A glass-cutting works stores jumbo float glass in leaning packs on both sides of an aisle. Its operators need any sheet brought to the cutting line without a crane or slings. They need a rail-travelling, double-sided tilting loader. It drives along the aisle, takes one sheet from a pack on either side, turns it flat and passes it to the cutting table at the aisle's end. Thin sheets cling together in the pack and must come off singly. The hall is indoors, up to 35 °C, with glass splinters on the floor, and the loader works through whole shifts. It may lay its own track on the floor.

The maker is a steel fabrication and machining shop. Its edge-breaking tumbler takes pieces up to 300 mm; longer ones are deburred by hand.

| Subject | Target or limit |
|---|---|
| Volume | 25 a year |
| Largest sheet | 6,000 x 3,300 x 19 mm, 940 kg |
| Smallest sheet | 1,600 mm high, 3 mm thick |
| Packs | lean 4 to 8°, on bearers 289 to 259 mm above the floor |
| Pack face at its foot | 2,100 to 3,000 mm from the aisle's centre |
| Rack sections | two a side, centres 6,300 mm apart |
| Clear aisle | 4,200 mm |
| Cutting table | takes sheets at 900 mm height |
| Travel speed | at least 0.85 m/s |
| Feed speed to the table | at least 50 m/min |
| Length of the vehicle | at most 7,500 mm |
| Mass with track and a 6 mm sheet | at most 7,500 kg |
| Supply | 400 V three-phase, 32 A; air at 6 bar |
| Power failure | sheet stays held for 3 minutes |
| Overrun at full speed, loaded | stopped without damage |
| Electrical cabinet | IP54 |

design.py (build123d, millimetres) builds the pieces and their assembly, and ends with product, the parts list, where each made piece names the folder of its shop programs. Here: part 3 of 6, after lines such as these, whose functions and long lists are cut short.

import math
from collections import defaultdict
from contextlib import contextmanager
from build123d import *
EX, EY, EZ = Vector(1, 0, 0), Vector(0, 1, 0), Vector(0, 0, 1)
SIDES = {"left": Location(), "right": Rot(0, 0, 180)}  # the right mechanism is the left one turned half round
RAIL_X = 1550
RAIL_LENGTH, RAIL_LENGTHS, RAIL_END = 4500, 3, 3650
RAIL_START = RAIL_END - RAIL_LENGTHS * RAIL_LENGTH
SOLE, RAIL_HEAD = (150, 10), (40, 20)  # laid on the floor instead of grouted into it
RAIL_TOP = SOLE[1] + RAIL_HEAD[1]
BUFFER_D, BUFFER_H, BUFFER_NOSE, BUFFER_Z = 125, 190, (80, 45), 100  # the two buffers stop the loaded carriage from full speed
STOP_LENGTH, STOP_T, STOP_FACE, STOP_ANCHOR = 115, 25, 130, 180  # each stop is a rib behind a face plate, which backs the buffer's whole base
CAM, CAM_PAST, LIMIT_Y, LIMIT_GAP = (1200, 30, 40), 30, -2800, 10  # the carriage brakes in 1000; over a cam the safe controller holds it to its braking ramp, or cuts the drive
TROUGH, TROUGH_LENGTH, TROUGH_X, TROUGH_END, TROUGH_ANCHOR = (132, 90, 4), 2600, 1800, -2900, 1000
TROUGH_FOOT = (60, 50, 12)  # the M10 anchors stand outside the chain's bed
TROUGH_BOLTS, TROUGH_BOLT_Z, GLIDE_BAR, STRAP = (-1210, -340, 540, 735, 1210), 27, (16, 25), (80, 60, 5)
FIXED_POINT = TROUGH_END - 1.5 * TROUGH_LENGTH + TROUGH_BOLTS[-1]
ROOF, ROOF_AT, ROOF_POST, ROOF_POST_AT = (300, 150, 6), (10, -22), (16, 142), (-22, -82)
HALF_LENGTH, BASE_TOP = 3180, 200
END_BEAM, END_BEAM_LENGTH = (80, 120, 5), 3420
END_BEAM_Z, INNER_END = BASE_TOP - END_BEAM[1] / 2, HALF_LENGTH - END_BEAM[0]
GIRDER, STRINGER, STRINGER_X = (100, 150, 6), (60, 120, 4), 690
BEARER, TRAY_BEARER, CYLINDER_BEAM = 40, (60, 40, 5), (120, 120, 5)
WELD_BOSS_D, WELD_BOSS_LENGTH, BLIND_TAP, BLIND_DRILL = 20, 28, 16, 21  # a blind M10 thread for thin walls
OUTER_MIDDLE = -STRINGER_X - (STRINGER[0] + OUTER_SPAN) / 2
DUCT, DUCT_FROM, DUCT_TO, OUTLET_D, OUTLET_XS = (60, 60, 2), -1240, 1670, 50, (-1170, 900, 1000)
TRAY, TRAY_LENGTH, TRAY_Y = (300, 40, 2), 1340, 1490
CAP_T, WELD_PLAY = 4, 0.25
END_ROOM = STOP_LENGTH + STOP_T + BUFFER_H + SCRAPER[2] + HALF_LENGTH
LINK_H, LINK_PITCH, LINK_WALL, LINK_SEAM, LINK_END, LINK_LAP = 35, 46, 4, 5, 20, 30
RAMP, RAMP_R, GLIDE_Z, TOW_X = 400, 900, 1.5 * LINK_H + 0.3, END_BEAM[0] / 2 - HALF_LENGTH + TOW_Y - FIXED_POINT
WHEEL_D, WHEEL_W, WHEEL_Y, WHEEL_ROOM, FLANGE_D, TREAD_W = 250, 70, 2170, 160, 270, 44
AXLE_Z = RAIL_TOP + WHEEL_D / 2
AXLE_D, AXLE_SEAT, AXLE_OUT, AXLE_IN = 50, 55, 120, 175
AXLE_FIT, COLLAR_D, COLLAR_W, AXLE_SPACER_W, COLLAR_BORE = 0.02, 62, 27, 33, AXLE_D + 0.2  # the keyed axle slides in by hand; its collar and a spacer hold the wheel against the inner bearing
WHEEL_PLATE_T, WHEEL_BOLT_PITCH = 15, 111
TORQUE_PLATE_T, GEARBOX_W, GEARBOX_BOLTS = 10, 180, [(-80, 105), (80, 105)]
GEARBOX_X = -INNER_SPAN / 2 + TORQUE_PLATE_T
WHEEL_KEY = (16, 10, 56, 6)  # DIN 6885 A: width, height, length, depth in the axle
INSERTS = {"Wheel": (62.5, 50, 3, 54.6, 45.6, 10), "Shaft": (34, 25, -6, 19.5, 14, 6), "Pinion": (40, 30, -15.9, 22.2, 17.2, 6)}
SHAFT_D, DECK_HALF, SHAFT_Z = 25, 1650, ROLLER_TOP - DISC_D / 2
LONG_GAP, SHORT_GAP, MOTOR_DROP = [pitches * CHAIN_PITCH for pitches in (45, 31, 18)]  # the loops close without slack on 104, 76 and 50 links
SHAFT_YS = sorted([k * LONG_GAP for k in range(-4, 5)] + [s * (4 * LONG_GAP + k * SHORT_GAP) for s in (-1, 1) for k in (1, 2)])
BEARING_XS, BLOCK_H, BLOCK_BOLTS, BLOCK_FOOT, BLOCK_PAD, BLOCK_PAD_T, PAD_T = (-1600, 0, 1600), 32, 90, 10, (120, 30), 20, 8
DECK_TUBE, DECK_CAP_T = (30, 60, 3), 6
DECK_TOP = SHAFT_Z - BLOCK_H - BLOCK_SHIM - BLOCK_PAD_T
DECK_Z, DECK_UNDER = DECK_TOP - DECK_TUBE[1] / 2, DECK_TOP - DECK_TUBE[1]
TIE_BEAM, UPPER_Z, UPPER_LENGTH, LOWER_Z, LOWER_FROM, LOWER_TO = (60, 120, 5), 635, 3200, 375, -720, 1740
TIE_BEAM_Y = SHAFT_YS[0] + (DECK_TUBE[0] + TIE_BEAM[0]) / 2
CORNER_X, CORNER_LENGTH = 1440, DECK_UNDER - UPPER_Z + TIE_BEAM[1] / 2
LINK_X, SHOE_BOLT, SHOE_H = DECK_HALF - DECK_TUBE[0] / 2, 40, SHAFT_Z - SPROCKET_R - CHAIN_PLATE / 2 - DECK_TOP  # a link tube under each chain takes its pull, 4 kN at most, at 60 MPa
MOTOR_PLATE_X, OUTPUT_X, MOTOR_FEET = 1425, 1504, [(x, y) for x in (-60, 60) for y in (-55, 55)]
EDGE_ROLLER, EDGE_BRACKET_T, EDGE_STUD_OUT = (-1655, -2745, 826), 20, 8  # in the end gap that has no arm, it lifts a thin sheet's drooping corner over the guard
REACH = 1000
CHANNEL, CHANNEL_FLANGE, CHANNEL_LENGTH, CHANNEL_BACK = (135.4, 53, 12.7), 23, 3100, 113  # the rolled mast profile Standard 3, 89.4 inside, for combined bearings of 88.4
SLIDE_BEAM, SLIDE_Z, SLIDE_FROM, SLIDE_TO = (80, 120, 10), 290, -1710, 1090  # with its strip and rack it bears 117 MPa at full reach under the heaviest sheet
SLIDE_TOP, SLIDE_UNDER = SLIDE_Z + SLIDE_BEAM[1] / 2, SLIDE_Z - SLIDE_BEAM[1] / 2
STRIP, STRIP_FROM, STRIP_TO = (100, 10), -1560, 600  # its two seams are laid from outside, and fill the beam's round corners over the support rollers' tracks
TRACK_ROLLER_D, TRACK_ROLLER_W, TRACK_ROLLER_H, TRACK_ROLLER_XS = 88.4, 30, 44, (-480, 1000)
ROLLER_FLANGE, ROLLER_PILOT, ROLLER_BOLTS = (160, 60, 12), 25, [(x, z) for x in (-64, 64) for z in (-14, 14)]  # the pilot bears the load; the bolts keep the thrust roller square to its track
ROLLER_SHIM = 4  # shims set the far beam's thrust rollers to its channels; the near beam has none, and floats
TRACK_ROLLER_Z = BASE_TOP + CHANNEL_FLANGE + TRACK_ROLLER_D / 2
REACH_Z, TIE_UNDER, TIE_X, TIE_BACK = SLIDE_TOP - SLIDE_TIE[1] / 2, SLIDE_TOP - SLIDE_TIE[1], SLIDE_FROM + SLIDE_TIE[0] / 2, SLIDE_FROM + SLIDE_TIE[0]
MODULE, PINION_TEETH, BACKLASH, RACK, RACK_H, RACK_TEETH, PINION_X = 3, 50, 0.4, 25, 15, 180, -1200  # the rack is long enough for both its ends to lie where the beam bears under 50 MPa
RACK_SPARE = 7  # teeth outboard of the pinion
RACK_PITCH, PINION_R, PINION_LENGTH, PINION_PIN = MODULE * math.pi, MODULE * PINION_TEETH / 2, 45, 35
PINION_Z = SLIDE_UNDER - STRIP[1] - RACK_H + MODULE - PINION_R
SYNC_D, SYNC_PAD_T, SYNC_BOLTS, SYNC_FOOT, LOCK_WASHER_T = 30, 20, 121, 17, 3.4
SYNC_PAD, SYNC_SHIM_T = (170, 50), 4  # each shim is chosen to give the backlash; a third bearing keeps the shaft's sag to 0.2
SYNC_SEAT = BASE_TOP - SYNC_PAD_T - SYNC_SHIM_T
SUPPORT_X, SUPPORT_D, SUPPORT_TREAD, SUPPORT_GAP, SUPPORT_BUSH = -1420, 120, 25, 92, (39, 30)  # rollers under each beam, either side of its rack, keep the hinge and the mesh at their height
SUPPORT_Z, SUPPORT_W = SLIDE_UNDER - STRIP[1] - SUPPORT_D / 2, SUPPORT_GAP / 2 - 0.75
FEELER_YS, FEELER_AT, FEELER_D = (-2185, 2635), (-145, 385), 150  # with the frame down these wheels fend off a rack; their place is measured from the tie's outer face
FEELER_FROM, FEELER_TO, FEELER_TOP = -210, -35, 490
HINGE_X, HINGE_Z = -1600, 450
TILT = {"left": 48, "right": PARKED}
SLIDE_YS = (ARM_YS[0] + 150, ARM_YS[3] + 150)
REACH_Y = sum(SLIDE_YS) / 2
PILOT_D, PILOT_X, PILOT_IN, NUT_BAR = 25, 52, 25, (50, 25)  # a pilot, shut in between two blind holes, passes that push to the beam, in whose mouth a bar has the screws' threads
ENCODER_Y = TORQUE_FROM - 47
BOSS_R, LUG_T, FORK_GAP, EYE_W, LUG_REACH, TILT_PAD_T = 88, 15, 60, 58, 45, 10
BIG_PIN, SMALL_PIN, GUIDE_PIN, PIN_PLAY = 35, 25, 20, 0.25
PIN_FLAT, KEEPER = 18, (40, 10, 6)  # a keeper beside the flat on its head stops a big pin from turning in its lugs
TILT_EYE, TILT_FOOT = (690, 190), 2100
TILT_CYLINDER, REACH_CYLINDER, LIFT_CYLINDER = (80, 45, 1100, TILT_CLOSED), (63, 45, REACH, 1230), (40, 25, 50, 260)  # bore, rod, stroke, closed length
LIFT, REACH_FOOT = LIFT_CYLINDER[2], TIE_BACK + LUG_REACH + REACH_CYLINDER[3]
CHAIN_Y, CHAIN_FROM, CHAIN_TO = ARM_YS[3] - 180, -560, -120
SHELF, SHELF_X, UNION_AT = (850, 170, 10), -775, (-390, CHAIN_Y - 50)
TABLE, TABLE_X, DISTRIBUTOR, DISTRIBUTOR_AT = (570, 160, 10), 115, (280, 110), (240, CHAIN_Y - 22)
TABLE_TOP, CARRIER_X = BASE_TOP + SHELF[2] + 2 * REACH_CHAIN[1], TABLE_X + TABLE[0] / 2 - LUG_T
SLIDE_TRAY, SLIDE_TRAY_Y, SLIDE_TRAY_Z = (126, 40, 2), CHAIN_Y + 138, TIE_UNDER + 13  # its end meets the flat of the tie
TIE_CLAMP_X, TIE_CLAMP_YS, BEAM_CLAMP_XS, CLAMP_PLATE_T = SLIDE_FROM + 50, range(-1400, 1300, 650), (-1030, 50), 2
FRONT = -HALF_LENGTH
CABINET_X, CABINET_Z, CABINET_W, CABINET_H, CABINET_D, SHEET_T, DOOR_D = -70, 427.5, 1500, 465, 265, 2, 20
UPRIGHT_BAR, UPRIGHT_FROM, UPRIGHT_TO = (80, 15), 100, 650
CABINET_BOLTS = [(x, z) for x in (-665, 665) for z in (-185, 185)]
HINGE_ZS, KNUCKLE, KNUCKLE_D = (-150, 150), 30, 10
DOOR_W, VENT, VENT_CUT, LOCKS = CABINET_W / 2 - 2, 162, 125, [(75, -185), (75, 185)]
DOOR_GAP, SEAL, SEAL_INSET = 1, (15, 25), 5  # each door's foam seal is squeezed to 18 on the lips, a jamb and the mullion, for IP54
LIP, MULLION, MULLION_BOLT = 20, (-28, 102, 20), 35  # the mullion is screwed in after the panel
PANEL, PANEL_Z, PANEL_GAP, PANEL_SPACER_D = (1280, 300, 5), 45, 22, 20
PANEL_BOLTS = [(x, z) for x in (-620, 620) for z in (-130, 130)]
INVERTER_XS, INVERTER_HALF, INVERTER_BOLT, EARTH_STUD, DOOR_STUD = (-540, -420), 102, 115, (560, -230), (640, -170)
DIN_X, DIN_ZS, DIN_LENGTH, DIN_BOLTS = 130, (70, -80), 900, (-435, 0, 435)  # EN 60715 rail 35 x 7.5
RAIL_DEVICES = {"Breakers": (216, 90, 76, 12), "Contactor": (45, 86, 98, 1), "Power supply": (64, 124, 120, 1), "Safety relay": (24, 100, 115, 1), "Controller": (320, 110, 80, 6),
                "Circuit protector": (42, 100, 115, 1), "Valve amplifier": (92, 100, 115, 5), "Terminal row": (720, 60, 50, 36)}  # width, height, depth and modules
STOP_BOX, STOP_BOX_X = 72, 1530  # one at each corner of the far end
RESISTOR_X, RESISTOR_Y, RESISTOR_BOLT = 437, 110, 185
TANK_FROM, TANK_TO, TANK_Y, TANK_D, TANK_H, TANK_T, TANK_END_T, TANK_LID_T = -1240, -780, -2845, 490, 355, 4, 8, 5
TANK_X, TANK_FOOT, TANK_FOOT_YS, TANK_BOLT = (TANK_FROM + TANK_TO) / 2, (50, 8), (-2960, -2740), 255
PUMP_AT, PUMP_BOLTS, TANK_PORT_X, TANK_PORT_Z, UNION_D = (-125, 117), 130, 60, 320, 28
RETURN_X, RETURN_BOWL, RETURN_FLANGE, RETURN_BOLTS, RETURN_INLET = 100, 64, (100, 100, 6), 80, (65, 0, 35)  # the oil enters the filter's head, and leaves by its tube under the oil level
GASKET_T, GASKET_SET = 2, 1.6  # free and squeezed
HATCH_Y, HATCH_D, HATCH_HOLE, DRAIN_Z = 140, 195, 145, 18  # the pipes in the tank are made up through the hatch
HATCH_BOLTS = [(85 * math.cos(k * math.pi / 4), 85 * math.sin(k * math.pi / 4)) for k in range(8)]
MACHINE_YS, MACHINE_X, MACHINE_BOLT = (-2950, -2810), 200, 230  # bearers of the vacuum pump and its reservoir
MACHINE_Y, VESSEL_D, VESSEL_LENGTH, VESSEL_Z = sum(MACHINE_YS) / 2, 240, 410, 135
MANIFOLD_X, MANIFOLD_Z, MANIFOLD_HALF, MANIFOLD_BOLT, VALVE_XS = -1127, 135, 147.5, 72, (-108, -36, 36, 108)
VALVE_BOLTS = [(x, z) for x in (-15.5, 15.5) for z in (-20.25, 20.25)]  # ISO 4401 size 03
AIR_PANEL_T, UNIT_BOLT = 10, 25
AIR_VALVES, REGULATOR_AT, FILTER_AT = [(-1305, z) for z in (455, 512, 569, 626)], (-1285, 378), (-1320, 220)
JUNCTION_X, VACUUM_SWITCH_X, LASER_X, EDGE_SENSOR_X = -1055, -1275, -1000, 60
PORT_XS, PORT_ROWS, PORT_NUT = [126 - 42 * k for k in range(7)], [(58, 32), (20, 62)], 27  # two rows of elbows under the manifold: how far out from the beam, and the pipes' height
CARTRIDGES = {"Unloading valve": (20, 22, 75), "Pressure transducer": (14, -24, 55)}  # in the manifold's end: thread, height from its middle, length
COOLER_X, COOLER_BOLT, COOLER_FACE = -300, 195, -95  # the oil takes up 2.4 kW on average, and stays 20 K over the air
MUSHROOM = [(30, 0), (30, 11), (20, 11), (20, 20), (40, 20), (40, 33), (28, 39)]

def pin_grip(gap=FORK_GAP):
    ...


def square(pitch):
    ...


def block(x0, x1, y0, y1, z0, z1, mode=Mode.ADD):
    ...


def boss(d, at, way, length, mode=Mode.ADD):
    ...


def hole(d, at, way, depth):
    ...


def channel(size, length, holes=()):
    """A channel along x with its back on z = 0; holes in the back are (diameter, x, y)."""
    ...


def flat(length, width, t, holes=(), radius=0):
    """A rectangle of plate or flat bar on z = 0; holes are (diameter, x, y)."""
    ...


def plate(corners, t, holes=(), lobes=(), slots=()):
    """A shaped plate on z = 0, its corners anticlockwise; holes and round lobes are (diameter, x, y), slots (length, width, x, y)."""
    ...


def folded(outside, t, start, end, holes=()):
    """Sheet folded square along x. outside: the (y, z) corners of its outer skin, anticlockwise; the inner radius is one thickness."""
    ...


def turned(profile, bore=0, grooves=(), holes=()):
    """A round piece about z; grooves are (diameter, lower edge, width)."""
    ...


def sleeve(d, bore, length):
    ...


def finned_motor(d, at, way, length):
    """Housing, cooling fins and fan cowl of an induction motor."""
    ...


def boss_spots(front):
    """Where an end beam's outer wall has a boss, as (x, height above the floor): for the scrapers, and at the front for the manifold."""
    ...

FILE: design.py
def make_mullion():
    """Its face is z = 0; its x runs upward."""
    (left, right, depth), half = MULLION, CABINET_H / 2 - LIP - WELD_PLAY
    holes = [(d, (z, y, 0), EZ, SHEET_T) for x, z in LOCKS for d, y in ((9, x), (5.5, MULLION_BOLT))]
    return folded([(left, depth), (left, 0), (right, 0), (right, depth)], SHEET_T, -half, half, holes)


def make_lock_sleeve():  # the lock draws the door up on it
    return sleeve(PANEL_SPACER_D, 9, DOOR_D - SHEET_T)


def make_lock_tab():  # it also backs the joint between lip and mullion
    lock = LOCKS[0][0]
    left, right = MULLION[0] + 2.5 * SHEET_T - lock, MULLION[1] - 2.5 * SHEET_T - lock
    return plate([(-14, left), (42, left), (42, right), (-14, right)], PAD_T, [(8, 0, 0), (5, 0, MULLION_BOLT - lock)])


def make_door_strip():  # the right door closes on it and holds the left one
    return flat(CABINET_H - 60, 12, SHEET_T)


def door(side, holes):
    """A tray: its face is z = 0, and its four rims rise toward the cabinet and are welded where they meet. The rim away from the hinges leaves room for the strip."""
    x, y, relief, rim = DOOR_W / 2, CABINET_H / 2, 2 * SHEET_T + 1, DOOR_D - DOOR_GAP
    rims, corner = {side: rim, -side: rim - SHEET_T}, SHEET_T + WELD_PLAY
    with BuildPart() as tray:
        add(folded([(-y, rim), (-y, 0), (y, 0), (y, rim)], SHEET_T, relief - x, x - relief))
        add(folded([(-x, rims[1]), (-x, 0), (x, 0), (x, rims[-1])], SHEET_T, relief - y, y - relief), rotation=(0, 0, 90))
        for s in (-1, 1):
            block(corner - x, x - corner, s * y, s * (y - SHEET_T), relief, rim)
            block(s * x, s * (x - SHEET_T), corner - y, y - corner, relief, rims[s])
        Box(VENT_CUT, VENT_CUT, 3 * SHEET_T, mode=Mode.SUBTRACT)
        for at in holes:
            hole(9, at, EZ, SHEET_T)
    return tray.part


def make_left_door():
    return door(-1, [])


def make_right_door():
    return door(1, [(x - (CABINET_W - DOOR_W) / 2, z, 0) for x, z in LOCKS])


def make_door_seal():
    with BuildPart() as seal:
        with BuildSketch():
            RectangleRounded(DOOR_W - 2 * SEAL_INSET, CABINET_H - 2 * SEAL_INSET, 3)
            Rectangle(DOOR_W - 2 * (SEAL_INSET + SEAL[0]), CABINET_H - 2 * (SEAL_INSET + SEAL[0]), mode=Mode.SUBTRACT)
        extrude(amount=SEAL[1])
    return seal.part


def make_hinge_knuckle():
    return sleeve(KNUCKLE_D, 6, KNUCKLE)


def make_hinge_pin():
    return turned([(5.9, -60), (5.9, -28), (6, -27), (6, 0), (10, 0), (8, 3)])


def make_door_lock():
    """Only a double-bit key DIN 43668, size 5, turns it."""
    with BuildPart() as lock:
        add(turned([(8, -32), (8, 0), (32, 0), (28, 10)]))
        hole(20, (0, 0, 10), -EZ, 8)
        boss(5, (0, 0, 0), EZ, 9)
        block(-7, 7, -1, 1, 0, 7)
    return lock.part


def make_filter_fan():
    half = VENT_CUT / 2
    with BuildPart() as fan:
        add(flat(VENT, VENT, 14, radius=6))
        with Locations((0, 0, 14)):
            with GridLocations(1, 13, 1, 9):  # louvres
                Box(122, 7, 12, mode=Mode.SUBTRACT)
        block(0.2 - half, half - 0.2, 0.2 - half, half - 0.2, -55, 0)
        block(-half - 0.5, half + 0.5, -15, 15, -6, -SHEET_T - 0.1)  # catches
        hole(116, (0, 0, -55), EZ, 40)
        boss(50, (0, 0, -55), EZ, 40)
    return fan.part


def make_panel_spacer():
    return sleeve(PANEL_SPACER_D, 8, PANEL_GAP)

def make_mounting_panel():
    holes = [(9, x, z) for x, z in PANEL_BOLTS] + [(5, x, z) for x in INVERTER_XS for z in (-INVERTER_BOLT, INVERTER_BOLT)] + [(5, DIN_X + x, z) for x in DIN_BOLTS for z in DIN_ZS]
    return flat(*PANEL, holes, 5)


def make_din_rail():
    with BuildPart() as rail:
        add(channel((27, 7.5, 1), DIN_LENGTH, [(5.5, x, 0) for x in DIN_BOLTS]))
        for side in (-1, 1):
            block(-DIN_LENGTH / 2, DIN_LENGTH / 2, side * 13, side * 17.5, 6.5, 7.5)
    return rail.part


def rail_device(width, height, depth, modules):
    """A housing that clips on the 35 mm rail, with a terminal step above and below"""
    with BuildPart() as device:
        block(0, width, -height / 2, height / 2, 4, 0.7 * depth)
        block(0, width, -height / 4, height / 4, 4, depth)
        block(0, width, -17.5, 17.5, 6.5, 7.5, Mode.SUBTRACT)
        block(0, width, -16.9, 16.9, 4, 7.5, Mode.SUBTRACT)
        for k in range(1, modules):
            block(k * width / modules - 0.4, k * width / modules + 0.4, -height / 2, height / 2, 0.6 * depth, depth, Mode.SUBTRACT)
    return device.part


def make_breakers():
    return rail_device(*RAIL_DEVICES["Breakers"])


def make_contactor():
    return rail_device(*RAIL_DEVICES["Contactor"])


def make_power_supply():
    return rail_device(*RAIL_DEVICES["Power supply"])


def make_safety_relay():
    return rail_device(*RAIL_DEVICES["Safety relay"])


def make_controller():
    return rail_device(*RAIL_DEVICES["Controller"])


def make_circuit_protector():
    return rail_device(*RAIL_DEVICES["Circuit protector"])


def make_valve_amplifier():
    return rail_device(*RAIL_DEVICES["Valve amplifier"])


def make_terminal_row():
    return rail_device(*RAIL_DEVICES["Terminal row"])


def make_inverter():
    with BuildPart() as inverter:
        add(flat(100, 250, 4, [(5.5, 0, y) for y in (-INVERTER_BOLT, INVERTER_BOLT)], 4))
        block(-50, 50, -INVERTER_HALF, INVERTER_HALF, 4, 160)
        block(-30, 30, 10, 80, 160, 168)  # keypad
    return inverter.part


def make_cable_gland():  # where thin cables share one, its insert has a hole for each
    return turned([(25, -10), (25, 0), (33, 0), (33, 8), (29, 8), (29, 24), (23, 30)], 17)


def make_gland_nut():
    return nut(25, 32, 6)


def make_stop_button():
    return turned([(20, -45), (20, -13), (22, -13), (22, 0), *MUSHROOM])


def make_stop_box():
    return screwed_unit(STOP_BOX, STOP_BOX)


def make_stop_knob():
    return turned(MUSHROOM)


def make_isolator():
    with BuildPart() as switch:
        add(turned([(20, -60), (20, -13), (22, -13), (22, 0), (64, 0), (64, 12)]))
        block(-28, 28, -7, 7, 12, 34)
    return switch.part


def make_switch_nut():
    return nut(22, 29, 6)


def make_braking_resistor():
    with BuildPart() as resistor:
        add(flat(390, 90, 3, [(5.5, x, 0) for x in (-RESISTOR_BOLT, RESISTOR_BOLT)], 4))
        block(-175, 175, -55, 55, 3, 115)
        with Locations((-55, 0, 60)):
            with GridLocations(14, 110, 16, 2):  # cooling slots
                Box(6, 8, 80, mode=Mode.SUBTRACT)
        block(62, 172, -58, 0, 12, 108)  # terminal lid
    return resistor.part


# ---------------------------------------------------------------- oil, air and vacuum


def make_tank_shell():
    half = (TANK_TO - TANK_FROM) / 2 - TANK_END_T
    return folded([(-TANK_D / 2, TANK_H), (-TANK_D / 2, 0), (TANK_D / 2, 0), (TANK_D / 2, TANK_H)], TANK_T, -half, half, [(UNION_D + WELD_PLAY, (TANK_PORT_X, -TANK_D / 2, TANK_PORT_Z), EY, TANK_T)])


def make_tank_pump_wall():
    y, z = PUMP_AT[0], PUMP_AT[1] - TANK_H / 2
    return flat(TANK_D, TANK_H, TANK_END_T, [(121, y, z), *[(WELD_BOSS_D + WELD_PLAY, y + a, z + b) for a, b in square(PUMP_BOLTS)]])


def make_tank_end_wall():
    return flat(TANK_D, TANK_H, TANK_END_T, [(20, 0, DRAIN_Z - TANK_H / 2)])


def make_tank_lid():
    bolts = [(5, x, HATCH_Y + y) for x, y in HATCH_BOLTS] + [(5, RETURN_X + x, y) for x, y in square(RETURN_BOLTS)]
    return flat(TANK_TO - TANK_FROM, TANK_D, TANK_LID_T, [(RETURN_BOWL + 1, RETURN_X, 0), (18, -100, 0), (HATCH_HOLE, 0, HATCH_Y), *bolts], 3)


def bolted_disc(d, bore, t, bolt_hole, bolts):
    return turned([(d, 0), (d, t)], bore, holes=[(bolt_hole, (x, y, 0), EZ, t) for x, y in bolts])


def make_tank_hatch():
    return bolted_disc(HATCH_D, 0, TANK_LID_T, 5.5, HATCH_BOLTS)


def make_hatch_gasket():
    return bolted_disc(HATCH_D, HATCH_HOLE, GASKET_T, 5.5, HATCH_BOLTS)


def make_pump_gasket():
    return bolted_disc(220, 121, GASKET_T, 11, square(PUMP_BOLTS))


def make_bulkhead_union():
    return turned([(26, -22), (26, -10), (UNION_D, -10), (UNION_D, 10), (26, 10), (26, 22)], 15)  # ISO 8434-1, 18L


def make_drain_plug():
    return socket_screw(20, 14, [(25, 0), (25, 4)], 10)


def make_grease_nipple():
    with BuildPart() as nipple:  # DIN 71412 A M6
        add(turned([(4.8, -5.5), (6, -4.9), (6, 3), (4.9, 4.4), (4.9, 5.8), (6.5, 6.8), (6.5, 7.9), (3.2, 10.5)]))
        with BuildSketch():
            RegularPolygon(3.5, 6, major_radius=False, rotation=30)
        extrude(amount=3)
        with Locations((0, 0, 10.5)):
            Cylinder(1, 1, mode=Mode.SUBTRACT)
            with Locations((0, 0, -0.9)):
                Sphere(0.9)  # the ball that closes it
        with Locations((0, 0, -5.5)):
            Cylinder(1.25, 8.5, align=(Align.CENTER, Align.CENTER, Align.MIN), mode=Mode.SUBTRACT)
    return nipple.part


def make_tank_foot():
    return flat(2 * TANK_BOLT + 40, *TANK_FOOT, [(11, x, 0) for x in (-TANK_BOLT, TANK_BOLT)])


def make_motor_pump():
    """Its flange lies on z = 0; the gear pump reaches into the tank."""
    with BuildPart() as unit:
        add(turned([(90, -130), (90, -8), (120, -8), (120, 0), (220, 0), (220, 12), (140, 12), (150, 120), (215, 125), (215, 140)], holes=[(11, (x, y, 0), EZ, 12) for x, y in square(PUMP_BOLTS)]))
        finned_motor(220, (0, 0, 140), EZ, 335)
        block(-55, 55, 90, 165, 150, 260)  # terminal box
    return unit.part


def make_return_filter():
    reach, _, z = RETURN_INLET
    with BuildPart() as unit:
        add(turned([(32, -290), (32, -160), (RETURN_BOWL, -150), (RETURN_BOWL, 0), (90, 0), (90, 60), (70, 70), (70, 90)]))
        add(flat(*RETURN_FLANGE, [(5.5, x, y) for x, y in square(RETURN_BOLTS)], 10))
        boss(36, (0, 0, z), EX, reach)
        hole(19, RETURN_INLET, -EX, reach)
        hole(28, (0, 0, z + 15), -EZ, 350)
    return unit.part


def make_proximity_sensor():
    return turned([(18, -30), (18, 0), (26, 0), (26, 4), (18, 4), (18, 30)])


def make_limit_switch():
    return turned([(18, -30), (18, 0), (26, 0), (26, 4), (18, 4), (18, 24), (12, 24), (12, 35)])


def make_level_switch():
    return turned([(14, -220), (14, -12), (18, -12), (18, 0), (28, 0), (28, 35)])


def make_manifold():
    with BuildPart() as manifold:
        add(flat(2 * MANIFOLD_HALF, 100, 80, [(11, x, 0) for x in (-MANIFOLD_BOLT, MANIFOLD_BOLT)], 2))
        for x in VALVE_XS:
            for a, b in VALVE_BOLTS:
                hole(5, (x + a, b, 80), -EZ, 12)
        for x in (-MANIFOLD_BOLT, MANIFOLD_BOLT):  # the cartridge valves of the two lifts
            boss(30, (x, 50, 30), EY, 45)
        for out, z in PORT_ROWS:
            with BuildSketch(Plane.XZ.offset(50)):
                with Locations(*[(x, out) for x in PORT_XS]):
                    RegularPolygon(PORT_NUT / 2, 6, major_radius=False)
            extrude(amount=MANIFOLD_Z - 50 - z + 11)
        for d, y, _ in CARTRIDGES.values():
            hole(d, (MANIFOLD_HALF, y, 40), -EX, 18)
    return manifold.part


def make_unloading_valve():
    d, _, length = CARTRIDGES["Unloading valve"]
    return turned([(d, -14), (d, 0), (27, 0), (27, 12), (37, 12), (37, length - 10), (20, length - 10), (20, length)])


def make_pressure_transducer():
    d, _, length = CARTRIDGES["Pressure transducer"]
    return turned([(d, -12), (d, 0), (22, 0), (22, length - 12), (12, length - 12), (12, length)])


def make_oil_cooler():
    spread = (MACHINE_YS[1] - MACHINE_YS[0]) / 2
    with BuildPart() as cooler:
        add(flat(2 * COOLER_BOLT + 30, 190, 8, [(11, x, y) for x in (-COOLER_BOLT, COOLER_BOLT) for y in (-spread, spread)], 8))
        block(-160, 160, COOLER_FACE, -30, 8, 350)
        boss(290, (0, -30, 195), EY, 50)  # fan shroud
        boss(110, (0, 20, 195), EY, 60)  # fan motor
        with Locations((0, COOLER_FACE, 200)):
            with GridLocations(24, 1, 12, 1):  # air ways
                Box(14, 120, 240, mode=Mode.SUBTRACT)
    return cooler.part


def make_hydraulic_valve():
    return flat(48, 84, 42, [(5.5, x, y) for x, y in VALVE_BOLTS], 5)


def make_valve_coil():
    return turned([(36, 0), (36, 30), (24, 34), (24, 66), (14, 68), (14, 78)])


def screwed_unit(length, width, knobs=()):
    """A valve or instrument, 45 high, that two screws hold on z = 0; knobs are its round parts, (diameter, foot, direction, length)."""
    with BuildPart() as unit:
        add(flat(length, width, 45, [(5.5, x, 0) for x in (-UNIT_BOLT, UNIT_BOLT)], 4))
        for knob in knobs:
            boss(*knob)
    return unit.part


def make_air_valve():
    return screwed_unit(100, 46, [(22, (50, 0, 22), EX, 45), (34, (-50, 0, 25), -EX, 12), (24, (0, 0, 45), EZ, 14)])


def make_air_regulator():
    return screwed_unit(62, 56, [(38, (0, 0, 45), EZ, 16), (20, (15, -28, 24), -EY, 8)])


def make_regulator_knob():
    return turned([(34, 0), (34, 26), (28, 30)])


def make_pressure_filter():
    return screwed_unit(76, 54, [(42, (0, -27, 36), -EY, 150), (64, (0, -172, 36), -EY, 30)])


def make_junction_box():
    return screwed_unit(155, 45)


def make_vacuum_switch():
    return screwed_unit(62, 50)


def make_distance_sensor():
    return screwed_unit(100, 60, [(30, (0, 0, 45), EZ, 8)])


def make_valve_island():
    return screwed_unit(110, 60)


def make_vacuum_pump():
    spread = (MACHINE_YS[1] - MACHINE_YS[0]) / 2
    with BuildPart() as pump:
        add(flat(500, 190, 8, [(11, x, y) for x in (-MACHINE_BOLT, MACHINE_BOLT) for y in (-spread, spread)], 8))
        with BuildSketch(Plane.YZ.offset(-200)):
            RectangleRounded(220, 220, 25, align=(Align.CENTER, Align.MIN))
        extrude(amount=190)
        finned_motor(170, (-10, 0, 110), EX, 215)
        boss(80, (-130, 0, 220), EZ, 70)  # inlet filter
    return pump.part


def make_vacuum_reservoir():
    spread = (MACHINE_YS[1] - MACHINE_YS[0]) / 2
    with BuildPart() as vessel:
        boss(VESSEL_D, (-VESSEL_LENGTH / 2, 0, VESSEL_Z), EX, VESSEL_LENGTH)
        fillet(vessel.edges().filter_by(GeomType.CIRCLE), 60)
        add(flat(500, 190, 8, [(11, x, y) for x in (-MACHINE_BOLT, MACHINE_BOLT) for y in (-spread, spread)], 8))
        block(-130, 130, -40, 40, 8, 40)
    return vessel.part


# ---------------------------------------------------------------- screws and nuts


def hex_bolt(d, length, flats, head):
    with BuildPart() as bolt:
        with BuildSketch():
            RegularPolygon(flats / 2, 6, major_radius=False)
        extrude(amount=head)
        boss(d, (0, 0, 0), -EZ, length)
    return bolt.part


def socket_screw(d, length, head, key):
    """head: the (diameter, height) corners of the head above its bearing face."""
    with BuildPart() as screw:
        add(turned([(d, -length), (d, 0), *head]))
        with BuildSketch(Plane.XY.offset(head[-1][1])):
            RegularPolygon(key / 2, 6, major_radius=False)
        extrude(amount=-0.55 * head[-1][1], mode=Mode.SUBTRACT)
    return screw.part


def cap_screw(d, length):
    across, key = {5: (8.5, 4), 8: (13, 6), 10: (16, 8), 16: (24, 14)}[d]
    return socket_screw(d, length, [(across, 0), (across, d)], key)


def nut(d, flats, height):
    with BuildPart() as piece:
        with BuildSketch():
            RegularPolygon(flats / 2, 6, major_radius=False)
            Circle(d / 2, mode=Mode.SUBTRACT)
        extrude(amount=height)
    return piece.part


def make_bolt_m14x35():
    return hex_bolt(14, 35, 21, 8.8)


def make_bolt_m14x40():
    return hex_bolt(14, 40, 21, 8.8)


def make_bolt_m8x16():
    return hex_bolt(8, 16, 13, 5.3)


def make_bolt_m10x25():
    return hex_bolt(10, 25, 16, 6.4)


def make_bolt_m10x30():
    return hex_bolt(10, 30, 16, 6.4)


def make_bolt_m12x30():
    return hex_bolt(12, 30, 18, 7.5)


def make_bolt_m10x20():
    return hex_bolt(10, 20, 16, 6.4)


def make_screw_m16x180():
    return cap_screw(16, 180)


def make_screw_m10x170():
    return cap_screw(10, 170)


def make_screw_m10x90():
    return cap_screw(10, 90)


def make_screw_m8x30():
    return cap_screw(8, 30)


def make_screw_m8x20():
    return cap_screw(8, 20)


def make_screw_m5x50():
    return cap_screw(5, 50)


def make_screw_m5x12():
    return cap_screw(5, 12)


def make_button_screw_m8x25():
    return socket_screw(8, 25, [(14, 0), (13, 1.8), (7, 4.4)], 5)


def make_button_screw_m6x10():
    return socket_screw(6, 10, [(10.5, 0), (9.5, 1.3), (5.5, 3.3)], 4)


def make_button_screw_m6x8():
    return socket_screw(6, 8, [(10.5, 0), (9.5, 1.3), (5.5, 3.3)], 4)


def set_screw(d):
    with BuildPart() as screw:
        boss(d, (0, 0, 0), -EZ, d)
        with BuildSketch():
            RegularPolygon(d / 4, 6, major_radius=False)
        extrude(amount=-0.4 * d, mode=Mode.SUBTRACT)
    return screw.part


def make_set_screw_m10x10():
    return set_screw(10)


def make_set_screw_m6x6():
    return set_screw(6)


def lock_nut(d, flats, height, overall):
    """ISO 7040, with the collar that holds its nylon ring."""
    with BuildPart() as piece:
        add(nut(d, flats, height))
        add(turned([(0.94 * flats, height), (0.8 * flats, overall)], d))
    return piece.part


def make_nut_m16():
    return lock_nut(16, 24, 14.8, 19.6)


def make_nut_m10():
    return lock_nut(10, 16, 8.4, 11.4)


def make_nut_m5():
    return lock_nut(5, 8, 4.7, 6.2)


def make_thin_nut_m10():
    return nut(10, 16, 5)


def make_washer_m10():
    return sleeve(20, 10.5, 2)


def make_washer_m16():
    return sleeve(30, 17, 3)


def make_lock_washer():
    return sleeve(30.7, 15.2, LOCK_WASHER_T)


def make_dowel():
    return turned([(8, 0), (10, 1), (10, 23), (8, 24)])


# ---------------------------------------------------------------- places, bodies, joins and order

PLACES, BODIES, JOINS, ORDER = defaultdict(list), {"track": []}, [], []
JOINTS, STOPS, LOOPS, COUPLES, SPRINGS, DRIVES, TOOLS, CUPS = [], [], [], [], [], [], [], defaultdict(list)
benches, frames = [ORDER], [("track", Location())]


def at(x, y, z, along=EX, up=EZ):
    """A place, with the ways that the piece's x and z point."""
    return Plane((x, y, z), x_dir=along, z_dir=up).location


def upright(x, y, z, t=0, along=EX):
    """A plate of that thickness that stands across the rails, centred on y, with its own y upward."""
    normal = along.cross(EZ)
    return at(x, y - normal.Y * t / 2, z, along, normal)


def point(frame, p):
    return [round(v, 4) for v in (frame * Pos(Vector(p))).position]


def direction(frame, v):
    return [round(c, 7) for c in (frame * Pos(Vector(v))).position - frame.position]


@contextmanager
def on(body, frame=None):
    """What is fitted inside belongs to that body, and is placed in that frame."""
    frames.append((body, frames[-1][1] if frame is None else frame))
    yield
    frames.pop()


def step(names, way, travel):
    benches[-1].append({"put": names, "from": way, "travel": travel})


def thread_in(names, *moves):
    """A step of several straight moves, given from the place outward."""
    benches[-1].append({"put": names, "path": [direction(frames[-1][1], move) for move in moves]})


@contextmanager
def aside(name, *moves):
    """What is fitted inside is built as a group, which would leave its place by those moves."""
    benches.append([])
    yield
    steps = benches.pop()
    benches[-1].append({"group": name, "steps": steps})
    thread_in(["@" + name], *moves)


def copy(piece, place, **joins):
    """One more copy of a piece; joins name the copies that it is welded, pressed or clamped to."""
    body, frame = frames[-1]
    PLACES[piece].append(frame * place)
    name = f"{piece}-{len(PLACES[piece])}"
    BODIES.setdefault(body, []).append(name)
    for kind, others in joins.items():
        JOINS.extend([name, other, kind] for other in ([others] if isinstance(others, str) else others))
    return name


def fit(piece, place, way=None, travel=60, **joins):
    """A copy that is put in by a step of its own, from that way or else along its own z."""
    name, frame = copy(piece, place, **joins), frames[-1][1]
    step([name], direction(frame * place, EZ) if way is None else direction(frame, way), travel)
    return name


def fit_all(piece, places, way=None, travel=60, **joins):
    """Several copies that go in the same way and don't touch each other."""
    names, frame = [copy(piece, place, **joins) for place in places], frames[-1][1]
    step(names, direction(frame * places[0], EZ) if way is None else direction(frame, way), travel)
    return names


def fit_unit(fixed, moving, body, place, way, travel, moving_place=None, **joins):
    """A bought unit: its fixed part on the present body, its moving part on another."""
    first = copy(fixed, place)
    with on(body):
        second = copy(moving, moving_place or place, **joins)
    step([first, second], direction(frames[-1][1], way), travel)
    return [first, second]


def screws(piece, place, spots, height, travel=60):
    return fit_all(piece, [place * Pos(x, y, height) for x, y in spots], travel=travel)


def screw_on(piece, place, *moves):
    thread_in([copy(piece, place)], *(moves or [Vector(direction(place, EZ)) * 60]))
    screws("Screw M5x50", place, [(-UNIT_BOLT, 0), (UNIT_BOLT, 0)], 45)


def lock_ring(kind, place):
    """The grub screw of a bearing insert bears on the shaft."""
    _, bore, _, _, z, grub = INSERTS[kind]
    fit(f"Set screw M{grub}x{grub}", place * at(-bore / 2 - grub, 0, z, EY, -EX), travel=30)


def fit_hub(piece, hub, z, way, shaft):
    """A sprocket or pinion, with a spring pin through hub and shaft at that height."""
    name = fit(piece, hub, way, 180)
    fit(f"{piece} pin", hub * at(0, 0, z, EZ, EX), press=[name, shaft])
    return name


def joint(name, kind, parent, frame, where, axis, span=None, moves=None, **more):
    JOINTS.append({"name": name, "type": kind, "on": parent, "moves": moves or name, "at": point(frame, where), "axis": direction(frame, axis), **({"range": span} if span else {}), **more})


def ends(name, span, between):
    STOPS.extend({"joint": name, "at": end, "between": between} for end in span)


def fork(piece, x, y, z, way, welded_to, travel=60, gap=FORK_GAP):
    """Two lugs, one each side of y."""
    return fit_all(piece, [upright(x, y + s * (gap + LUG_T) / 2, z, LUG_T) for s in (-1, 1)], way, travel, weld=welded_to)


def keeper(x, y, z, lug, gap=FORK_GAP):
    fit("Pin keeper", at(x, y + gap / 2 + LUG_T, z - PIN_FLAT - PIN_PLAY - KEEPER[1] / 2, EX, EY), travel=20, weld=lug)


def over_fork(rise):
    """Under a trestle a pin comes down over its fork, to that height above its hole."""
    return [EZ * rise, EY * -75, EZ * 500]


def pin(size, x, y, z, side=1, moves=(), piece=None, gap=FORK_GAP):
    """A pin through a fork, from that side along y, with its shim and circlip; moves lead on outward from beside the fork."""
    head = at(x, y + side * (gap / 2 + LUG_T), z, EX, EY * side)
    thread_in([copy(piece or f"{size} pin", head)], EY * side * (gap + 3 * LUG_T), *moves)
    fit(f"{size} shim", head * Pos(0, 0, -gap - 2 * LUG_T) * Rot(180, 0, 0), travel=12)
    fit(f"{size} circlip", head * Pos(0, 0, -pin_grip(gap)) * Rot(180, 0, 0), travel=12)


def screw_chain_end(place):
    screws("Screw M5x12", place, [(0, -UNIT_BOLT), (0, UNIT_BOLT)], LINK_WALL)


def arm_frame(side):
    return SIDES[side] * Pos(HINGE_X, 0, HINGE_Z) * Rot(0, -TILT[side], 0)


def tilt_cylinder(side, y):
    """The frame of a tilt cylinder's barrel, and how far its rod is out."""
    foot = Vector(HINGE_X + TILT_FOOT, y, HINGE_Z)
    line = Vector(HINGE_X, y, HINGE_Z) + Vector(TILT_EYE[0], 0, TILT_EYE[1]).rotate(Axis.Y, -TILT[side]) - foot
    return SIDES[side] * at(*foot, line, EY.cross(line)), line.length - TILT_CYLINDER[3]


def lay_track():
    """Returns all the rail heads, by their x and their number from the near end, and the right buffer at each of the two ends."""
    heads, soles, buffers = {}, {}, {}
    for x in (-RAIL_X, RAIL_X):
        for k in range(RAIL_LENGTHS):
            place = at(x, RAIL_START + (k + 0.5) * RAIL_LENGTH, 0, EY)
            soles[x, k] = fit("Rail sole", place)
            heads[x, k] = fit("Rail head", place * Pos(0, 0, SOLE[1]), weld=soles[x, k])
        for way, y, k in ((-1, RAIL_START, 0), (1, RAIL_END, RAIL_LENGTHS - 1)):
            face = y - way * STOP_LENGTH
            stop = fit("End stop", at(x - way * STOP_T / 2, face, RAIL_TOP, EY * way, EX * way), EZ, weld=heads[x, k])
            if x * way > 0:
                fit("Limit cam", at(x - way * (SOLE[0] + CAM[1]) / 2, y + way * (CAM_PAST - END_ROOM - LIMIT_Y - CAM[0] / 2), 0, EY), weld=soles[x, k])
            if x > 0 and way > 0:
                target = at(-LASER_X, face + 40, END_BEAM_Z, EX, -EY)
                backing = fit("Target plate", target, -EX, weld=stop)
                fit("Reflector", target * Pos(0, 0, PAD_T), glue=backing)
            seat = at(x, face, RAIL_TOP + BUFFER_Z, EX * way, EY * -way)
            fit("Stop face", seat, EZ, weld=[stop, heads[x, k]])
            buffers[way] = fit("Buffer", seat * Pos(0, 0, STOP_T))
    return heads, buffers


def trough_bolts(y, places):
    for s in (-1, 1):
        fit_all("Bolt M8x16", [at(TROUGH_X + s * TROUGH[0] / 2, y + along, TROUGH_BOLT_Z, EY, EX * s) for along in places], travel=30)


def lay_troughs():
    middle = TROUGH_END - TROUGH_LENGTH / 2
    troughs = [fit(piece, at(TROUGH_X, middle - k * TROUGH_LENGTH, 0, EY), travel=120) for k, piece in enumerate(("Trough", "Return trough", "Return trough"))]
    for s in (-1, 1):
        for k, name in enumerate(troughs):
            x, y = TROUGH_X + s * (TROUGH[0] + TROUGH_FOOT[0]) / 2, middle - k * TROUGH_LENGTH
            fit_all("Trough foot", [at(x, y + along, 0, EX * s) for along in (-TROUGH_ANCHOR, TROUGH_ANCHOR)], travel=120, weld=name)
        for k in (1, 2):
            fit("Trough strap", at(TROUGH_X + s * TROUGH[0] / 2, TROUGH_END - k * TROUGH_LENGTH, TROUGH[1] - STRAP[0] / 2, EZ, EX * s), weld=troughs[k - 1:k + 1])
    fit_all("Glide bar", [at(TROUGH_X + s * ((TROUGH[0] - GLIDE_BAR[0]) / 2 - TROUGH[2]), middle, TROUGH_BOLT_Z, EY) for s in (-1, 1)], travel=120)
    trough_bolts(middle, TROUGH_BOLTS)


def fit_travel_chain():
    fit_unit("Travel chain end", "Travel chain", "carriage", at(TROUGH_X, FIXED_POINT, TROUGH[2], EY), EZ, 300)
    trough_bolts(FIXED_POINT, [0])
    with on("carriage"):
        screw_chain_end(at(TROUGH_X, FIXED_POINT + TOW_X, BASE_TOP + PAD_T, EY))


def limit_switch_place():
    return at(CAM[1] / 2 + SOLE[0] / 2 - RAIL_X, LIMIT_Y, CAM[2] + LIMIT_GAP + 30 - DECK_CAP_T)


def weld_base():
    """Returns the stringers and the girder stubs, by the signs of their x and y, and the duct."""
    girders, stubs, stringers = [], {}, {}
    girder_z, stringer_z = BASE_TOP - GIRDER[1] / 2, BASE_TOP - STRINGER[1] / 2
    front = fit("Front beam", at(0, FRONT + END_BEAM[0] / 2, END_BEAM_Z))
    for sx in (-1, 1):
        stringers[sx, -1] = fit("Stringer", at(sx * STRINGER_X, 0, stringer_z, -EY), weld=front, travel=150)
        stringers[sx, 1] = fit("Stringer", at(sx * STRINGER_X, 0, stringer_z, EY), weld=stringers[sx, -1], travel=150)
        with aside(f"side member {(sx + 3) // 2}", EZ * 250):
            girders.append(fit("Side girder", at(sx * RAIL_X, 0, girder_z, EY)))
            for sy in (-1, 1):
                plates = [fit("Wheel plate", at(sx * RAIL_X + s * GIRDER[0] / 2, sy * WHEEL_Y, AXLE_Z, EY * s, EX * s), weld=girders[-1]) for s in (-1, 1)]
                stubs[sx, sy] = fit("Girder stub", at(sx * RAIL_X, sy * (WHEEL_Y + WHEEL_ROOM), girder_z, EY * sy), weld=plates + [front] * (sy < 0), travel=200)
    rear = fit("Rear beam", at(0, HALF_LENGTH - END_BEAM[0] / 2, END_BEAM_Z, -EX), EY, weld=[each[sx, 1] for each in (stubs, stringers) for sx in (-1, 1)])
    for y in TANK_FOOT_YS:
        fit("Tank bearer", at(OUTER_MIDDLE, y, BASE_TOP), weld=[stubs[-1, -1], stringers[-1, -1]])
    for frame, sy, beam in zip(SIDES.values(), (-1, 1), (front, rear)):
        with on("carriage", frame):
            near = [stringers[sx, sy] for sx in (-1, 1)]
            for s in (-1, 1):
                fit("End beam cap", at(s * END_BEAM_LENGTH / 2, FRONT + END_BEAM[0] / 2, END_BEAM_Z, EY, EX * s), weld=beam)
            fit_all("Weld boss", [at(x, FRONT, z, EX, -EY) for x, z in boss_spots(beam == front)], weld=beam)
            fit_all("Machine bearer", [at(0, y, BASE_TOP) for y in MACHINE_YS], weld=near)
            carrier = fit("Cylinder beam", at(0, REACH_Y, BASE_TOP - CYLINDER_BEAM[1] / 2), travel=150, weld=near)
            hanger = fit("Tray bearer", at(0, MACHINE_YS[1], BASE_TOP - END_BEAM[1] + TRAY_BEARER[1] / 2), -EZ, weld=near)
            outer, inner = [at(0, s * TRAY_LENGTH / 2 - TRAY_Y, BASE_TOP - END_BEAM[1] - TRAY[1], EY) for s in (-1, 1)]
            tray = fit("Cable tray", outer, -EZ, weld=hanger)
            fit("Cable tray", inner, -EZ, weld=[tray, carrier])
            fork("Reach foot", REACH_FOOT, REACH_Y, REACH_Z, EZ, carrier)
            for y, end in zip(SLIDE_YS, (-1, 1)):
                under = girders + [stringers[sx, -sy * end] for sx in (-1, 1)]
                guides = {s: fit("Guide channel", at(0, y + s * CHANNEL_BACK, BASE_TOP + CHANNEL[0] / 2, EX, EY * -s), EZ, weld=under) for s in (-1, 1)}
                fit("Sync pad", at(PINION_X, y - end * (CHANNEL_BACK - CHANNEL[1] / 2), BASE_TOP, EX, -EZ), weld=guides[-end])
                lugs = fork("Support lug", SUPPORT_X, y, SUPPORT_Z, -EZ, girders[sy > 0], 200, SUPPORT_GAP)
                keeper(SUPPORT_X, y, SUPPORT_Z, lugs[1], SUPPORT_GAP)
            bridge = fit("Sync bearer", at(0, REACH_Y, BASE_TOP + TRAY_BEARER[1] / 2), weld=[girders[sy > 0], stringers[sy, sy]])
            fit("Sync pad", at(PINION_X, REACH_Y, BASE_TOP, EX, -EZ), weld=bridge)
            fit("Chain shelf", at(SHELF_X, CHAIN_Y, BASE_TOP), weld=stringers[sy, -sy])
            fit("Sensor tab", limit_switch_place(), EX, weld=stubs[sy, sy])
    duct = fit("Cable duct", at(0, FRONT + END_BEAM[0] / 2, BASE_TOP + DUCT[1] / 2), weld=front)
    tow = at(TROUGH_X, FRONT + END_BEAM[0] / 2, BASE_TOP)
    arm = fit("Towing arm", tow, weld=front)
    post = fit("Roof post", tow * Pos(*ROOF_POST_AT, PAD_T), weld=arm)
    fit("Towing roof", tow * Pos(*ROOF_AT, PAD_T + ROOF_POST[1]), weld=post)
    fit_all("Cabinet upright", [at(CABINET_X + x, FRONT, (UPRIGHT_FROM + UPRIGHT_TO) / 2, EZ, -EY) for x, _ in CABINET_BOLTS[::2]], weld=front)
    fit("Valve panel", at(FILTER_AT[0], FRONT, 0, EX, -EY), weld=front)
    return stringers, stubs, duct


def edge_sensor_place():
    return at(EDGE_SENSOR_X, SHAFT_YS[0] - DECK_TUBE[0] / 2 - 40, DECK_Z, -EY)


def long_gaps():
    """The number and the middle of each long gap that has its chain on the left."""
    return [(k, SHAFT_YS[k] + LONG_GAP / 2) for k in range(3, len(SHAFT_YS) - 2, 2)]


def weld_deck(stringers, stubs):
    """Each shaft has a trestle of its own, so that the arms can sink between them. They are linked beyond the arms' tips, under the chains."""
    tubes, posts = [], []
    for y in SHAFT_YS:
        posts.append([fit("Deck post", at(sx * STRINGER_X, y, BASE_TOP, EZ, EX), EZ, weld=stringers[sx, 1 if y > 0 else -1]) for sx in (-1, 1)])
        tubes.append(fit("Cross tube", at(0, y, DECK_Z), weld=posts[-1]))
        for s in (-1, 1):
            fit("Cross tube cap", at(s * DECK_HALF, y, DECK_Z, EY, EX * s), weld=tubes[-1])
    for frame, way in zip(SIDES.values(), (1, -1)):
        row, half = tubes[::way], DECK_TUBE[0] / 2
        with on("carriage", frame):
            fit_all("Stub tube", [at(x, SHAFT_YS[0] - half, DECK_Z, -EY) for x in BEARING_XS], -EY, weld=row[0])
            links = fit_all("Link tube", [at(x, SHAFT_YS[0] + half, DECK_Z, EY) for x in BEARING_XS], travel=80, weld=row[:2])
            fit("Edge bracket", Pos(0, 0, -EDGE_STUD_OUT) * upright(*EDGE_ROLLER, EDGE_BRACKET_T), -EX, weld=links[0])
            fit("Link tube", at(BEARING_XS[0], SHAFT_YS[1] + half, DECK_Z, EY), travel=80, weld=row[1:3])
            for k, y in long_gaps():
                fit("Long link tube", at(-LINK_X, y, DECK_Z, EY), travel=80, weld=row[k:k + 2])
            corners = fit_all("Corner post", [at(x, SHAFT_YS[0], DECK_UNDER, -EZ, EX) for x in (-CORNER_X, CORNER_X)], -EY, weld=row[0])
            fit("Upper beam", at(0, TIE_BEAM_Y, UPPER_Z), EX, 3500, weld=corners + posts[::way][0])
            fit("Sensor tab", edge_sensor_place(), -EY, weld=row[0])
    for y, tube in zip(SHAFT_YS, tubes):
        fit_all("Bearing pad", [at(x, y, DECK_TOP, EY) for x in BEARING_XS], weld=tube)
    pedestal = fit("Pedestal", at(RAIL_X, TIE_BEAM_Y, BASE_TOP, EZ, EX), EZ, weld=stubs[1, -1])
    fit("Lower beam", at(0, TIE_BEAM_Y, LOWER_Z), EX, 2600, weld=[pedestal, *posts[0]])
    fit("Motor plate", at(MOTOR_PLATE_X, SHAFT_YS[1], DECK_UNDER, EX, -EZ), weld=tubes[1])

def fit_wheels(heads):
    """The near wheels are driven through a cross shaft; the left ones are flanged and guide."""
    case = at(GEARBOX_X, -WHEEL_Y, AXLE_Z, EY, EX)
    motor = fit_unit("Travel gearmotor", "Travel output", "drive axle", case, -EZ, 400, at(GEARBOX_X, -WHEEL_Y, AXLE_Z, EZ, EX))
    screws("Bolt M12x30", case * Rot(0, 180, 0), GEARBOX_BOLTS, TORQUE_PLATE_T)
    DRIVES.append({"joint": "travel", "by": motor, "rated": 2850, "peak": 4300, "speed": 980, "brake": True})  # 3 kW at 75 rpm on 250 mm wheels
    with on("drive axle"):
        shaft = fit("Cross shaft", at(0, -WHEEL_Y, AXLE_Z), -EX, 3200, clamp=motor[1])
    for sx, sy, body in ((-1, -1, "drive axle"), (1, -1, "drive axle"), (-1, 1, "left idler"), (1, 1, "right idler")):
        out, hub = EX * sx, at(sx * RAIL_X, sy * WHEEL_Y, AXLE_Z, EZ, EX * sx)
        seats = [hub * turn * Pos(0, 0, GIRDER[0] / 2 + WHEEL_PLATE_T) for turn in (Rot(180, 0, 0), Location())]
        grips = []
        if body == "drive axle":
            with on(body):
                grips.append(copy("Clamp coupling", hub * Pos(0, 0, -AXLE_IN - 1.5), clamp=shaft))
            thread_in(grips[:], out * 56, EZ * -300)
        fit_unit("Wheel bearing housing", "Wheel bearing ring", body, seats[0], -EZ, 250)
        screws("Bolt M14x35", seats[0], square(WHEEL_BOLT_PITCH), 18)
        with on(body):
            thread_in([copy("Axle spacer", hub * Pos(0, 0, -WHEEL_W / 2 - AXLE_SPACER_W))], out * 50, EZ * -300)
            tread = fit("Flanged wheel" if sx < 0 else "Plain wheel", hub, -EZ, 300)
            with aside(f"axle of {tread.lower()}", out * 400):
                fit("Stub axle", hub, clamp=grips)
                fit("Wheel key", at(sx * RAIL_X, sy * WHEEL_Y, AXLE_Z + AXLE_SEAT / 2 - WHEEL_KEY[3]))
            fit("Axle shim", hub * Pos(0, 0, WHEEL_W / 2 + COLLAR_W), travel=120)
        fit_unit("Wheel bearing housing", "Wheel bearing ring", body, seats[1], out, 120)
        screws("Bolt M14x35", seats[1], square(WHEEL_BOLT_PITCH), 18)
        with on(body):
            for seat in seats:
                lock_ring("Wheel", seat)
        if (sx, sy) != (1, -1):
            joint(body, "hinge", "carriage", hub, (0, 0, 0), EZ * sx)
            COUPLES.append({"follows": body, "drive": "travel", "ratio": -math.degrees(2 / WHEEL_D), "friction": True, "between": [tread, heads[sx * RAIL_X, int((sy * WHEEL_Y - RAIL_START) // RAIL_LENGTH)]]})


def weld_slide():
    """Each strip is welded on before its rack. Returns the racks and the beams."""
    tie, beams, racks, tie_ends = fit("Slide tie", at(TIE_X, 0, REACH_Z, EY)), [], [], []
    for y, end, piece in zip(SLIDE_YS, (-1, 1), ("Near tie end", "Far tie end")):
        beam = fit("Slide beam", at(0, y, SLIDE_Z), EY * end, weld=tie)
        tie_ends.append(fit(piece, at(TIE_X, 0, REACH_Z, EY), EY * end, weld=beam))
        fit("Nut bar", at(HINGE_X, y, SLIDE_TOP - SLIDE_BEAM[2] - NUT_BAR[1]), -EX, 250, weld=beam)
        strip = fit("Wear strip", at((STRIP_FROM + STRIP_TO) / 2, y, SLIDE_UNDER, EX, -EZ), weld=beam)
        racks.append(fit("Rack", at(PINION_X + (RACK_TEETH / 2 - RACK_SPARE) * RACK_PITCH, y, SLIDE_UNDER - STRIP[1] - RACK_H / 2, EX, -EZ), weld=strip))
        pad = fit("Tilt pad", at(HINGE_X + TILT_FOOT + 65, y, SLIDE_TOP), weld=beam)
        feet = fork("Tilt foot", HINGE_X + TILT_FOOT, y, HINGE_Z, EZ, pad)
        keeper(HINGE_X + TILT_FOOT, y, HINGE_Z, feet[1])
        beams.append(beam)
    carrier = fit("Chain carrier", at(CARRIER_X, CHAIN_Y, 0, EY, EX), EZ, 100, weld=beams[1])
    fit("Slide tray", at(0, SLIDE_TRAY_Y, SLIDE_TRAY_Z), -EZ, 100, weld=[tie, carrier])
    fit("Chain table", at(TABLE_X, CHAIN_Y, TABLE_TOP - TABLE[2]), weld=carrier)
    fit_all("Line clamp", [at(TIE_CLAMP_X, y, SLIDE_TOP, EY) for y in TIE_CLAMP_YS], weld=tie)
    fit_all("Line clamp", [at(x, SLIDE_YS[0], SLIDE_TOP) for x in BEAM_CLAMP_XS], weld=beams[0])
    fork("Rod lug", TIE_BACK + LUG_REACH, REACH_Y, REACH_Z, EX, tie)
    fit("Encoder bracket", at(HINGE_X, ENCODER_Y, HINGE_Z, EX, -EY), EZ, weld=tie_ends[0])
    for y, tie_end in zip(FEELER_YS, tie_ends):
        cheeks = fork("Feeler cheek", SLIDE_FROM, y, 0, -EX, tie_end)
        fit("Feeler cover", at(SLIDE_FROM + (FEELER_FROM + FEELER_TO) / 2, y, FEELER_TOP), weld=cheeks)
    return racks, beams


def fit_pinion_shaft(body):
    """Returns the pinions."""
    bearings = [(REACH_Y, 1)] + [(y - end * (CHANNEL_BACK - CHANNEL[1] / 2), end) for y, end in zip(SLIDE_YS, (-1, 1))]
    blocks = [at(PINION_X, y, SYNC_SEAT, EX, -EZ) for y, _ in bearings]
    fit_all("Sync shim", [place * Pos(0, 0, -SYNC_SHIM_T) for place in blocks])
    with aside(body, EZ * -250):
        with on(body):
            shaft = fit("Pinion shaft", at(PINION_X, REACH_Y, PINION_Z, EY))
        for (y, end), place in zip(bearings, blocks):
            ring = at(PINION_X, y, PINION_Z, EZ, EY * -end)
            fit_unit("Pinion bearing housing", "Pinion bearing ring", body, place, EY * end, abs(SLIDE_YS[end > 0] - y) + 80, ring)
            with on(body):
                lock_ring("Pinion", ring)
        with on(body):
            pinions = [fit_hub("Pinion", at(PINION_X, y - end * RACK / 2, PINION_Z, EZ, EY * end), PINION_PIN, EY * end, shaft) for y, end in zip(SLIDE_YS, (-1, 1))]
    for place in blocks:
        for piece, height in (("Lock washer", SYNC_FOOT), ("Bolt M14x40", SYNC_FOOT + LOCK_WASHER_T)):
            screws(piece, place, [(-SYNC_BOLTS / 2, 0), (SYNC_BOLTS / 2, 0)], height)
    return pinions


def fit_slide(side):
    """Two beams on rollers, their tie with the feelers, the pinion shaft, the reach cylinder and the energy chain."""
    body, shaft_body, frame = f"{side} slide", f"{side} pinion shaft", SIDES[side]
    with on(body, frame), aside(body, EX * -3000):
        racks, beams = weld_slide()
        for y, end in zip(FEELER_YS, (-1, 1)):
            x = SLIDE_FROM + FEELER_AT[0]
            fit("Feeler wheel", upright(x, y, FEELER_AT[1]), -EX, 200)
            pin("Small", x, y, FEELER_AT[1], end)
        for s in (-1, 1):
            fit_all("Roller shim", [at(x, SLIDE_YS[1] + s * SLIDE_BEAM[0] / 2, TRACK_ROLLER_Z, EX, EY * s) for x in TRACK_ROLLER_XS], travel=20)
            flanges = [at(x, y + s * (SLIDE_BEAM[0] / 2 + shim), TRACK_ROLLER_Z, EX, EY * s) for x in TRACK_ROLLER_XS for y, shim in zip(SLIDE_YS, (0, ROLLER_SHIM))]
            fit_all("Track roller", flanges, travel=20)
            fit_all("Bolt M10x30", [place * Pos(*spot, ROLLER_FLANGE[2]) for place in flanges for spot in ROLLER_BOLTS], travel=35)
        screw_on("Distributor", at(*DISTRIBUTOR_AT, TABLE_TOP))
    with on("carriage", frame):
        for y in SLIDE_YS:
            for s in (-1, 1):
                place = at(SUPPORT_X, y + s * (SUPPORT_GAP / 2 - 0.5), SUPPORT_Z, EX, EY * -s)
                with aside(f"support roller {len(PLACES['Support roller']) + 1}", EZ * -250):
                    roller = fit("Support roller", place)
                    fit("Support bush", place, EY * s, press=roller)
            pin("Big", SUPPORT_X, y, SUPPORT_Z, moves=[EY * KEEPER[2], EZ * -250], piece="Support pin", gap=SUPPORT_GAP)
        pinions = fit_pinion_shaft(shaft_body)
        cylinder = fit_unit("Reach barrel", "Reach rod", body, at(REACH_FOOT, REACH_Y, REACH_Z, -EX), EZ, 700)
        pin("Small", REACH_FOOT, REACH_Y, REACH_Z, -1)
        screw_on("Union block", at(*UNION_AT, BASE_TOP + SHELF[2], EY), EZ * 10, EY * 50, EZ * 700)
        fixed_end = at(CHAIN_FROM, CHAIN_Y, BASE_TOP + SHELF[2])
        fit_unit("Reach chain end", "Reach chain", body, fixed_end, EZ, 700)
        screw_chain_end(fixed_end)
        with on(body):
            screw_chain_end(at(CHAIN_TO, CHAIN_Y, TABLE_TOP))
            pin("Small", TIE_BACK + LUG_REACH, REACH_Y, REACH_Z, -1, [EZ * 100, EX * 150, EZ * 600])
    name = f"{side} reach"
    joint(name, "slide", "carriage", frame, (0, REACH_Y, REACH_Z), -EX, [0, REACH], body)
    ends(name, [0, REACH], cylinder)
    DRIVES.append({"joint": name, "by": cylinder, "rated": 10000, "peak": 11300, "speed": 150, "brake": True})  # it pulls with 66 and 75 bar; it pushes with 40 bar at most, 12.5 kN on a rod that buckles at 84
    joint(shaft_body, "hinge", "carriage", frame, (PINION_X, REACH_Y, PINION_Z), -EY)
    COUPLES.append({"follows": shaft_body, "drive": name, "ratio": math.degrees(1 / PINION_R), "between": [pinions[0], racks[0]]})
    return beams
